We sell plastic-free toys for the youngest children and have no shape sorter in the range.
We need a shape sorter cube: a hollow box with openings, and loose blocks that a child posts through them, for use from 12 months.

1. Volume is 20,000 sets a year. Aim for a works cost of no more than 30 dollars a set, blocks included.
2. No edge of the cube may exceed 170 mm, so that it fits our shelf tray. The complete set may weigh no more than 1.1 kg.
3. There must be at least ten different blocks, each with its own opening. An opening must refuse every wrong block.
4. The right block must go in without jamming, even when a small child presents it a little crooked.
5. A child must be able to get the blocks back without tools or help, with a force of no more than 5 N.
6. The set must comply with EN 71-1 for children under 36 months. No loose piece may fit wholly into the small parts gauge, which has a 31.7 mm bore and a sloping floor 25.4 to 57.1 mm deep.
7. Children lean on things. The top must carry 100 N pressed on it by a hand, and so must the bottom inside when the cube is open.
8. Each fixed side must withstand an outward pull of 90 N, wherever the child gets hold of it.
9. The toy lives indoors, in homes between 30 and 65% relative humidity. Nothing may seize or come loose over that range.
10. Hands and mouths reach every surface, so there must be no sharp edges and nothing that a child can undo.

# The design

## What the brief comes down to

Plastic is out, so I build in wood. Three demands then shape the cube:

- **Load.** The top and floor take 100 N. A 90 N pull at a panel's top corner levers on the nearest screw: 90 × (144/138) × (121/92) = 124 N.
- **Humidity.** The range shifts wood by about six points of moisture. Pine moves roughly 0.26% a point across the grain and hardly at all along it.
- **Fit.** Blocks need play to tip in, but too much lets them into wrong openings.

## Where ten or more openings can go

| Choice | Alternative | Why it loses |
|---|---|---|
| Openings on three sides and the top | All in the top | A 170 mm cube in 12 mm board has 146 mm between its walls. Openings 40 mm across with 8 mm webs go in three rows of three: nine, not ten |
| Lift-off lid | Hinged lid | Adds hardware and a finger trap, and saves nothing |
| Screwed butt joints | Glued finger joints | Eight more edges to machine, plus clamping time, against a 30 dollar aim |
| 12 mm boards | 18 mm boards | Over 0.2 kg more: near 1.2 kg against 1.1 |

The cube is 150 mm a side. The front has three openings, the back two, the left wall four and the lid three: twelve in all. The right wall stays closed. The narrowest wood between two openings is in the lid, between the cross and the L, and stays above 8 mm.

## Keeping the box square as the wood moves

The front and back are 150 mm plywood panels, stable in both directions. They cover the ends of two pine walls, 126 mm long.

The walls' grain runs horizontally. With vertical grain the screws would hold better, but the distance between the panels would change by 126 × 0.26% × 6 = 2.0 mm and work the joints loose.

The price is screws in end grain, so they are long for their diameter: 3.5 × 30. They enter the pine by 18.2 mm, 14 mm of it full thread. At about 14 N per mm² of diameter times thread length, each holds some 700 N, an estimate still to be tested. A 35 mm screw needs a pilot 5 mm deeper, which would come within about 0.1 mm of the star opening; the 30 leaves 3.1 mm.

## A lid that lifts in damp weather

Four tabs, 32.6 mm wide, drop into 34 mm notches in the sides. They locate the lid with 0.7 mm a side and rest on the notch floors, flush with the rim.

The lid's body is 123 mm square in a 126 mm space. Being plywood it hardly swells, where pine would by 1.9 mm, and even tilted its diagonal is √(123² + 12²) = 123.6 mm. It weighs about 1.0 N and has no catch. The tab ends and the openings give fingers a hold.

Strength asks for plywood too. The pine walls' notch floors can move about 1 mm against the panels'. If the lid then rests on the panel tabs alone, it bends: 100 × 58.5 × 78.5/137 ÷ (60 × 12²/6) = 2.3 MPa. On the wall tabs alone, with the cross and the octagon in line, it is 100 × 43 × 94/137 ÷ (42 × 12²/6) = 2.9 MPa, close to the 3 MPa or so that pine bears across its grain. Plywood, with plies both ways, bears several times that. A lid that splits under a leaning child can cut.

## Blocks that enter one opening only

Every block is a straight prism 33 mm long, above the 31.7 mm gauge bore. Across, every block also measures more than the bore in at least one direction, so none can go in wholly.

Six blocks have 1.4 mm of play a side. The fan, oval, pentagon, octagon, house and rhombus are compact and have 0.7. The pentagon shows why: with 1.4 its corners would lie 17.9 mm from its centre and pass the octagon opening, whose flats are 18 mm from theirs.

A bridge is left out, since a leg can hook over the arch of its opening. Even with the block's arch at R20 over the opening's R13, it can lock if sticky paint meets a poke above its middle.

## Materials and processes

| Piece | Material | Process | What that asks of the shape |
|---|---|---|---|
| Front, back panel | 12 mm plywood, painted white | Routed, drilled, countersunk | Opening corners of R3; groove 4.5 mm deep, under half the thickness |
| Left, right wall | Pine, varnished | Routed from planed blanks; pilots drilled in a jig | Pilots at mid-thickness, clear of openings |
| Lid | 12 mm plywood, varnished | Routed | Short, wide tabs with R2 roots |
| Floor | 3 mm plywood, varnished | Sawn | A plain square, 134 mm |
| 12 blocks | Beech, painted | Routed twenty to a board, ends rounded in a sanding drum | One outline throughout; hollow corners of R4.4 or more for a long cutter |
| 8 screws | Zinc-plated steel | Bought, 3.5 × 30 countersunk | 4 mm clearance holes, 2.3 mm pilots |

Beech resists teeth and knocks better than pine. At 240,000 blocks a year, nesting means 12,000 board loadings instead of 240,000 single ones.

Outer edges are rounded to R1.5, and the rims of openings and grooves have 0.5 mm chamfers. Screw heads sit 0.2 mm below the face.

The walls' ends are eased like the panels' edges, because damp can lift a wall's rim 75 × 0.26% × 6 = 1.2 mm past the panels and lay a square end bare. The corners of all four sides are R2. With R3 on the panels the walls' R1.5 edges would stand 0.6 mm proud of them; with R2 it is 0.2 mm.

## Closing the box round its floor

The floor lies loose in grooves, entering each by 4 mm, or 3.5 mm when pushed fully away. It needs no glue, and a child cannot remove it. The walls' grooves are 3.5 mm wide and carry it. They run right through, to let the floor in. The panels' are 5.5 mm wide, so that the floor can move up and down with the walls. They stop 5 mm short of the edges, behind the walls' ends, so that no slot shows outside.

1. Stand the walls in a square jig and screw on the back panel.
2. Slide the floor in from the front.
3. Screw on the front panel, which shuts the floor in.
4. Lower the lid and try each block in its opening.

Boards are finished before assembly.

## Check against the brief

| Need | Verdict |
|---|---|
| Cost of 30 dollars | Not costed. Served by butt joints, stock screws, a loose floor and nested blocks |
| Edge up to 170 mm | Met: 150 mm, about 152 in swollen wood |
| Set up to 1.1 kg | Met: 0.66 l plywood × 0.68 + 0.39 l pine × 0.52 + 0.395 l beech × 0.72, plus screws = 0.95 kg |
| Ten blocks or more | Met: twelve |
| Wrong blocks refused | To be tested on painted sets. A bridge opening would have stopped the trapezoid by only an estimated 0.4 mm a side, a second ground for having none |
| No jamming | To be tested with all twelve blocks |
| Blocks back with 5 N | Met: about 1.0 N of lid |
| Small parts gauge | Met by all twelve blocks: dried by 33 × 0.4% × 6 = 0.8 mm, they are still 32.2 mm long against a 31.7 mm bore; the lid is far larger |
| Rest of EN 71-1 | To be tested |
| 100 N on the top | To be tested. With the lid on two tabs: up to 2.9 MPa, as worked out above |
| 100 N on the floor | To be tested. As a one-way strip: 100 × 126/4 ÷ (126 × 3²/6) = 17 MPa, higher under a small hand |
| 90 N pull | To be tested. On a panel: 124 N on the worst screw against about 700 N of pull-out. On a wall the screws are loaded sideways, towards a panel edge only 4 mm from their holes |
| 30 to 65% humidity | Lid and floor clearance met: the walls' grooves can move 65 × 0.26% × 6 = 1.0 mm up or down against the panels', so the panels' are 3.5 + 2 × 1.0 = 5.5 mm wide. With 3.5 mm in all four the floor would seize. Joints to be tested: the pine between a wall's screws moves 92 × 0.26% × 6 = 1.4 mm, and the 4 mm holes allow 0.5 mm. If the screws work loose, the holes must become upright slots. Blocks not shown: beech moves about 0.4% a point across the grain, so the rhombus can swell by 53 × 0.4% × 6 = 1.3 mm of its 1.4 mm of play. The plays have to be worked out again for swollen and dried blocks before release |
| No sharp edges | Met as drawn: outer edges, the walls' ends and the rims of openings and grooves are all eased |
| Nothing to undo | Met: heads sunk, a screwdriver needed |

Weak spots, of which the first stays open and I accept the others:

- **The low openings** start about 18 mm above the floor, so a heap of blocks can obstruct them: even packed solid, the set lies 25 mm deep. They must move up, or the buyer must say whether a child may empty the cube part-way; that answer isn't in yet.
- **The floor** has 0.5 mm of play in the walls' grooves, and may rattle.
- **The notches' R2 corners** lift a tab by up to 0.5 mm when the lid is pushed hard sideways.
- **The walls' rounded ends** leave a furrow about 2 mm wide beside each panel, which can hold dirt.

design.py (build123d, millimetres) builds the pieces and their assembly, and ends with product, the parts list, where each made piece names the folder of its shop programs. Its other words: bodies: what moves as one, the first standing still; joints: a tree, each at 0 in the pose drawn; after: joints that move first; loose: taken away before the rest moves; stops: copies that meet at the end of a range; order: each copy with the way it comes from, and how far; show: about six seconds of the product at work; beside: lies by the product; carries: the load of its use; yearly: how many are made in a year; spec: the ratings, loads, sizes and flows of such a product; turn: leaves its place by turning.

FILE: design.py
"""Wooden shape sorter: a screwed cube with a lift-off lid, and twelve blocks to post into it."""
from math import cos, radians, sin

from build123d import *


# Boards
cube = 150
board_t = 12
inside = cube - 2 * board_t
side_r = 2                                  # corners of the sides, a little over edge_r
edge_r = 1.5                                # edges that a hand meets
rim_break = 0.5                             # chamfer on the openings, the grooves and the sides' inner edges

# Lid
notch_w, notch_r = 34, 2
tab_play = 0.7                              # a side: the tabs alone locate the lid
lid_play = 1.5                              # a side: room for the lid to tilt as it is lifted
tab_w = notch_w - 2 * tab_play
lid_w = inside - 2 * lid_play

# Floor
groove_z, groove_w, groove_depth = 8, 3.5, 4.5     # in the walls, which carry the floor
groove_shift = 1                            # the panels' grooves are wider by this above and below, as the walls move
groove_l = 140                              # stops inside the panels, runs out at the walls' ends
floor_t = 3
floor_play = 0.5                            # a side
floor_w = inside + 2 * (groove_depth - floor_play)

# Countersunk chipboard screws 3.5 x 30 (DIN 7505 A), 90 degree head with a cross recess
screw_d, head_d = 3.5, 7
screw_l, point_l, tip_d = 30, 4.2, 0.3      # the longest that stays clear of the star and the pentagon
recess_w, recess_slot, recess_depth, recess_angle = 4.2, 1, 2, 55
head_sunk = 0.2
sink_d = head_d + 2 * head_sunk
clear_d, pilot_d, pilot_depth = 4, 2.3, 19
screw_x = (cube - board_t) / 2
screw_inset = 29
screw_heights = (screw_inset, cube - screw_inset)
screw_places = [(x, y) for x in (-screw_x, screw_x) for y in screw_heights]

# Openings, each of which stops the eleven wrong blocks
corner_r = 3                                # one radius for the corners of all openings
cloud_arcs = [(-28.5, -16.5), (-27, 0), (-13, 6.5), (1.5, 16.5), (15.5, 2.5), (27, -0.5), (28.5, -16.5)]
trapezoid_base, trapezoid_top, trapezoid_h = 39, 23.5, 33
fan_r, fan_angle = 36.5, 96
triangle_w, triangle_h = 47, 42
oval_w, oval_h = 48, 34
pentagon_r = 20
star_r, star_root_r = 25, 12.5
cross_w, cross_arm = 45, 19
ell_w, ell_leg = 44, 24
octagon_w = 36
house_w, house_eaves, house_h = 31, 26, 42
rhombus_side, rhombus_angle = 35, 60

# Their places, seen from outside: from the middle of a side's foot, or from the middle of the lid
front_openings = {"cloud": (0, 106.5), "trapezoid": (-31, 45), "fan": (23.5, 46)}
left_openings = {"triangle": (-30, 102), "oval": (27, 102), "pentagon": (-29, 47), "star": (28, 48)}
lid_openings = {"cross": (-26, 27.5), "ell": (26.5, -4.5), "octagon": (-32, -33.5)}
back_openings = {"house": (-29.5, 50.5), "rhombus": (27, 47)}

# Blocks, each too large for the 31.7 mm small parts gauge of EN 71-1
block_l = 33                                # too long to slip through an opening sideways
block_r = 0.8                               # the ends, as the sanding drum rounds them
block_play = 1.4                            # a side in its own opening, so that it tips in without wedging
close_play = 0.7                            # for the compact blocks, which would pass wrong openings if smaller


def polar(r, angle):
    """A point at this angle, counted anticlockwise from straight up."""
    return -r * sin(radians(angle)), r * cos(radians(angle))


def rounded(*corners):
    with BuildSketch() as shape:
        Polygon(*corners, align=None)
        fillet(shape.vertices(), corner_r)
    return shape.sketch


def cloud():
    with BuildSketch() as shape:
        with BuildLine():
            for i in (0, 2, 4):
                ThreePointArc(cloud_arcs[i:i + 3])
            Line(cloud_arcs[-1], cloud_arcs[0])
        make_face()
        fillet(shape.vertices(), corner_r)
    return shape.sketch


def trapezoid():
    base, top, y = trapezoid_base / 2, trapezoid_top / 2, trapezoid_h / 2
    return rounded((-base, -y), (base, -y), (top, y), (-top, y))


def fan():
    apex = (0, -fan_r / 2)
    with BuildSketch() as shape:
        with BuildLine():
            arc = CenterArc(apex, fan_r, 90 - fan_angle / 2, fan_angle)
            Polyline(arc @ 1, apex, arc @ 0)
        make_face()
        fillet(shape.vertices(), corner_r)
    return shape.sketch


def cross():
    with BuildSketch() as shape:
        Rectangle(cross_w, cross_arm)
        Rectangle(cross_arm, cross_w)
        fillet(shape.vertices(), corner_r)
    return shape.sketch


def ell():
    half, step = ell_w / 2, ell_leg - ell_w / 2
    return rounded((-half, -half), (step, -half), (step, -step), (half, -step), (half, half), (-half, half))


def house():
    x, y = house_w / 2, house_h / 2
    return rounded((-x, -y), (x, -y), (x, house_eaves - y), (0, y), (-x, house_eaves - y))


def rhombus():
    x = rhombus_side / 2
    lean, y = polar(x, 90 - rhombus_angle)
    return rounded((-x - lean, -y), (x - lean, -y), (x + lean, y), (lean - x, y))


shapes = {
    "cloud": cloud(), "trapezoid": trapezoid(), "fan": fan(), "cross": cross(), "ell": ell(),
    "house": house(), "rhombus": rhombus(),
    "oval": Ellipse(oval_w / 2, oval_h / 2),
    "triangle": rounded((-triangle_w / 2, -triangle_h / 2), (triangle_w / 2, -triangle_h / 2), (0, triangle_h / 2)),
    "pentagon": rounded(*[polar(pentagon_r, 72 * i) for i in range(5)]),
    "octagon": rounded(*[polar(octagon_w / 2 / cos(radians(22.5)), 22.5 + 45 * i) for i in range(8)]),
    "star": rounded(*[polar(star_root_r if i % 2 else star_r, 36 * i) for i in range(10)]),
}


def side_outline(width):
    """A side, with the notch for the lid's tab in its top edge."""
    with BuildSketch() as outline:
        Rectangle(width, cube, align=(Align.CENTER, Align.MIN))
        fillet(outline.vertices(), side_r)
        with Locations((0, cube)):
            Rectangle(notch_w, 2 * board_t, mode=Mode.SUBTRACT)
        fillet(outline.vertices().filter_by_position(Axis.X, -notch_w, notch_w), notch_r)
    return outline.sketch


def side(outline, groove):
    """A side lying on its inner face, eased all round, with the floor's groove."""
    with BuildPart() as part:
        extrude(outline, board_t, dir=(0, 0, 1))
        fillet(part.edges().group_by(Axis.Z)[-1], edge_r)
        chamfer(part.edges().group_by(Axis.Z)[0], rim_break)
        with BuildSketch(), Locations((0, groove_z + groove_w / 2)):
            SlotOverall(groove_l, groove)
        extrude(amount=groove_depth, mode=Mode.SUBTRACT)
    return part.part


def pierced(board, openings):
    """The board with its openings, every closed rim broken on both faces, a panel's groove included."""
    with BuildPart() as part:
        add(board)
        with BuildSketch():
            for name, place in openings.items():
                with Locations(place):
                    add(shapes[name])
        extrude(amount=board_t, mode=Mode.SUBTRACT)
        levels = part.faces().group_by(Axis.Z)
        chamfer([edge for face in levels[0] + levels[-1] for rim in face.inner_wires() for edge in rim.edges()], rim_break)
    return part.part


def panel(openings):
    """A plywood side, countersunk for the screws."""
    with BuildPart() as part:
        add(pierced(side(side_outline(cube), groove_w + 2 * groove_shift), openings))
        with Locations(*[(x, y, board_t) for x, y in screw_places]):
            CounterSinkHole(clear_d / 2, sink_d / 2, counter_sink_angle=90)
    return part.part


def wall():
    """A pine side, its grain along x. The groove runs out at the ends, which take the screws."""
    with BuildPart() as part:
        add(side(side_outline(inside), groove_w))
        with BuildSketch(Plane.YZ), Locations((groove_z + groove_w / 2, 0)):
            Trapezoid(groove_w + 2 * rim_break, rim_break, 45, align=(Align.CENTER, Align.MIN))
        extrude(amount=cube / 2, both=True, mode=Mode.SUBTRACT)     # breaks the groove's rims
        for way in (-1, 1):
            with Locations(*[Location((way * inside / 2, y, board_t / 2), (0, way * 90, 0)) for y in screw_heights]):
                Hole(pilot_d / 2, pilot_depth)
    return part.part


def block(shape, play=block_play):
    """A beech prism that passes through an opening of this shape."""
    with BuildPart() as part:
        with BuildSketch():
            offset(shape, -play)
        extrude(amount=block_l)
        levels = part.edges().group_by(Axis.Z)
        fillet(levels[0] + levels[-1], block_r)
    return part.part


def make_front_panel():
    return panel(front_openings)


def make_back_panel():
    return panel(back_openings)


def make_left_wall():
    return pierced(wall(), left_openings)


def make_right_wall():
    return wall()                           # without openings


def make_lid():
    with BuildPart() as part:
        with BuildSketch() as outline:
            Rectangle(lid_w, lid_w)
            Rectangle(cube, tab_w)
            Rectangle(tab_w, cube)
            fillet(outline.vertices(), notch_r)
        extrude(amount=board_t)
        levels = part.edges().group_by(Axis.Z)
        fillet(levels[0] + levels[-1], edge_r)
    return pierced(part.part, lid_openings)


def make_floor():
    with BuildPart() as part:
        with BuildSketch():
            Rectangle(floor_w, floor_w)
        extrude(amount=floor_t)
    return part.part


def make_screw():
    with BuildPart() as part:
        with BuildSketch(Plane.XZ):
            Polygon((0, 0), (0, -screw_l), (tip_d / 2, -screw_l), (screw_d / 2, point_l - screw_l),
                    (screw_d / 2, (screw_d - head_d) / 2), (head_d / 2, 0), align=None)
        revolve()
        with BuildSketch(Plane.XZ, Plane.YZ):
            Trapezoid(recess_w, recess_depth, recess_angle, rotation=180, align=(Align.CENTER, Align.MIN))
        extrude(amount=recess_slot / 2, both=True, mode=Mode.SUBTRACT)
    return part.part


def make_cloud_block():
    return block(shapes["cloud"])


def make_trapezoid_block():
    return block(shapes["trapezoid"])


def make_fan_block():
    return block(shapes["fan"], close_play)


def make_triangle_block():
    return block(shapes["triangle"])


def make_oval_block():
    return block(shapes["oval"], close_play)


def make_pentagon_block():
    return block(shapes["pentagon"], close_play)


def make_star_block():
    return block(shapes["star"])


def make_cross_block():
    return block(shapes["cross"])


def make_ell_block():
    return block(shapes["ell"])


def make_octagon_block():
    return block(shapes["octagon"], close_play)


def make_house_block():
    return block(shapes["house"], close_play)


def make_rhombus_block():
    return block(shapes["rhombus"], close_play)


# The sides stand round the middle, outer faces out
front, right, back, left = (Rot(0, 0, turn) * Location((0, -inside / 2, 0), (90, 0, 0)) for turn in (0, 90, 180, 270))
top = Location((0, 0, cube - board_t))
floor_top = groove_z + floor_t
lid_lift = 70

cloud_lift = front_openings["cloud"][1] + cloud_arcs[0][1] + block_play
cloud_axis, cloud_swing, cloud_push = (110, -screw_x, 0), -270, -18
cross_lift = cube + 10
cross_axis, cross_swing = (85, 0, 0), 90


def picked_from(posted, lift, axis, swing):
    return Pos(axis) * Location((0, 0, -lift), (0, 0, -swing)) * Pos(axis).inverse() * posted


cloud_spot = picked_from(front * Pos(*front_openings["cloud"], (board_t - block_l) / 2), cloud_lift, cloud_axis, cloud_swing)
cross_spot = picked_from(Pos(*lid_openings["cross"], cross_lift), cross_lift, cross_axis, cross_swing)
spot_pitch = 55


def spot(column, row):
    return Location((column * spot_pitch, row * spot_pitch, 0))


if __name__ == "__main__":
    screw = make_screw()
    assembly = Compound(children=[
        front * make_front_panel(),  # Front panel-1
        back * make_back_panel(),  # Back panel-1
        left * make_left_wall(),  # Left wall-1
        right * make_right_wall(),  # Right wall-1
        Location((0, 0, groove_z)) * make_floor(),  # Floor-1
        top * make_lid(),  # Lid-1
        *[face * Location((x, y, board_t - head_sunk)) * screw for face in (back, front) for x, y in screw_places],  # Screw
        cloud_spot * make_cloud_block(),  # Cloud block-1
        cross_spot * make_cross_block(),  # Cross block-1
        spot(3, 1) * make_pentagon_block(),  # Pentagon block-1
        spot(1, 2) * make_oval_block(),  # Oval block-1
        spot(3, 2) * make_ell_block(),  # Ell block-1
        spot(4, 2) * make_star_block(),  # Star block-1
        spot(2, 3) * make_triangle_block(),  # Triangle block-1
        spot(3, 3) * make_fan_block(),  # Fan block-1
        spot(4, 3) * make_octagon_block(),  # Octagon block-1
        spot(2, 5) * make_trapezoid_block(),  # Trapezoid block-1
        spot(3, 4) * make_house_block(),  # House block-1
        spot(4, 4) * make_rhombus_block(),  # Rhombus block-1
    ])

red, orange, yellow, lime, green, sky, blue, purple = "#e8403c", "#f59a23", "#f4d316", "#b4cf28", "#2a9d58", "#5fb4e6", "#2f72b8", "#8a3f9c"
block_paints = {"Cloud": sky, "Trapezoid": blue, "Fan": yellow, "Triangle": red, "Oval": green, "Pentagon": lime, "Star": orange,
                "Cross": purple, "Ell": yellow, "Octagon": blue, "House": orange, "Rhombus": red}
blocks = [f"{name} block-1" for name in block_paints]
up = [0, 0, 1]

product = {
    "name": "Wooden shape sorter cube",
    "yearly": 20000,
    "pieces": {
        "Front panel": {"folder": "front_panel", "material": "plywood", "finish": "white paint"},
        "Back panel": {"folder": "back_panel", "material": "plywood", "finish": "white paint"},
        "Left wall": {"folder": "left_wall", "material": "pine", "finish": "pine"},
        "Right wall": {"folder": "right_wall", "material": "pine", "finish": "pine"},
        "Floor": {"folder": "floor", "material": "plywood", "finish": "plywood"},
        "Lid": {"folder": "lid", "material": "plywood", "finish": "plywood"},
        "Screw": {"bought": f"WOOD {screw_d}x{screw_l}", "finish": "zinc steel"},
        **{f"{name} block": {"folder": f"{name.lower()}_block", "material": "beech", "finish": f"{paint} paint"}
           for name, paint in block_paints.items()},
    },
    "bodies": {"cube": ["Front panel-1"], "lid": ["Lid-1"], "cloud": ["Cloud block-1"], "cross": ["Cross block-1"]},
    "joints": [
        {"name": "lid", "type": "slide", "on": "cube", "moves": "lid", "at": [0, 0, cube], "axis": up, "range": [0, lid_lift], "loose": True},
        {"name": "cloud", "type": "turn-slide", "on": "cube", "moves": "cloud", "at": list(cloud_axis), "axis": up, "loose": True,
         "range": {"slide": [0, cloud_lift], "turn": [cloud_swing + cloud_push, 0]}, "after": {"cloud.slide": cloud_lift}},
        {"name": "cross", "type": "turn-slide", "on": "cube", "moves": "cross", "at": list(cross_axis), "axis": up, "loose": True,
         "range": {"slide": [0, cross_lift], "turn": [0, cross_swing]}, "after": {"cross.slide": cross_lift}},
    ],
    "stops": [{"joint": "lid", "at": 0, "between": ["Lid-1", under]} for under in ("Front panel-1", "Back panel-1", "Left wall-1", "Right wall-1")],
    "order": [
        {"put": ["Left wall-1", "Right wall-1"]},           # stood in a square jig
        {"put": ["Back panel-1"], "from": [0, 1, 0], "travel": 30},
        {"put": [f"Screw-{i}" for i in range(1, 5)], "from": [0, 1, 0], "travel": 30},
        {"put": ["Floor-1"], "from": [0, -1, 0], "travel": cube},
        {"put": ["Front panel-1"], "from": [0, -1, 0], "travel": 30},
        {"put": [f"Screw-{i}" for i in range(5, 9)], "from": [0, -1, 0], "travel": 30},
        {"put": ["Lid-1"], "from": up, "travel": 30},
        {"put": blocks, "from": up, "travel": 40},
    ],
    "show": [
        {"move": {"cross.slide": cross_lift}, "seconds": 0.6},
        {"move": {"cross.turn": cross_swing}, "seconds": 0.7},
        {"move": {"cross.slide": floor_top}, "seconds": 0.9},
        {"move": {"cloud.slide": cloud_lift}, "seconds": 0.4},
        {"move": {"cloud.turn": cloud_swing}, "seconds": 1.2},
        {"move": {"cloud.turn": cloud_swing + cloud_push}, "seconds": 0.6},
        {"move": {"cloud.slide": floor_top}, "seconds": 0.4},
        {"move": {"lid": lid_lift}, "seconds": 0.8},
        {"move": {"lid": 0}, "seconds": 0.8},
    ],
    "beside": blocks,
    "carries": [{"on": ["Lid-1"], "newtons": 100}],
    "spec": {
        "size": [None, None, cube],
        "grams": 950,
        "loads": [{"on": "Front panel-1", "newtons": 90, "way": [0, -1, 0]},        # a child's pull on each fixed side
                  {"on": "Back panel-1", "newtons": 90, "way": [0, 1, 0]},
                  {"on": "Left wall-1", "newtons": 90, "way": [-1, 0, 0]},
                  {"on": "Right wall-1", "newtons": 90, "way": [1, 0, 0]},
                  {"on": "Floor-1", "newtons": 100, "way": [0, 0, -1]}],            # a hand leaning on the floor, with the lid off
    },
}
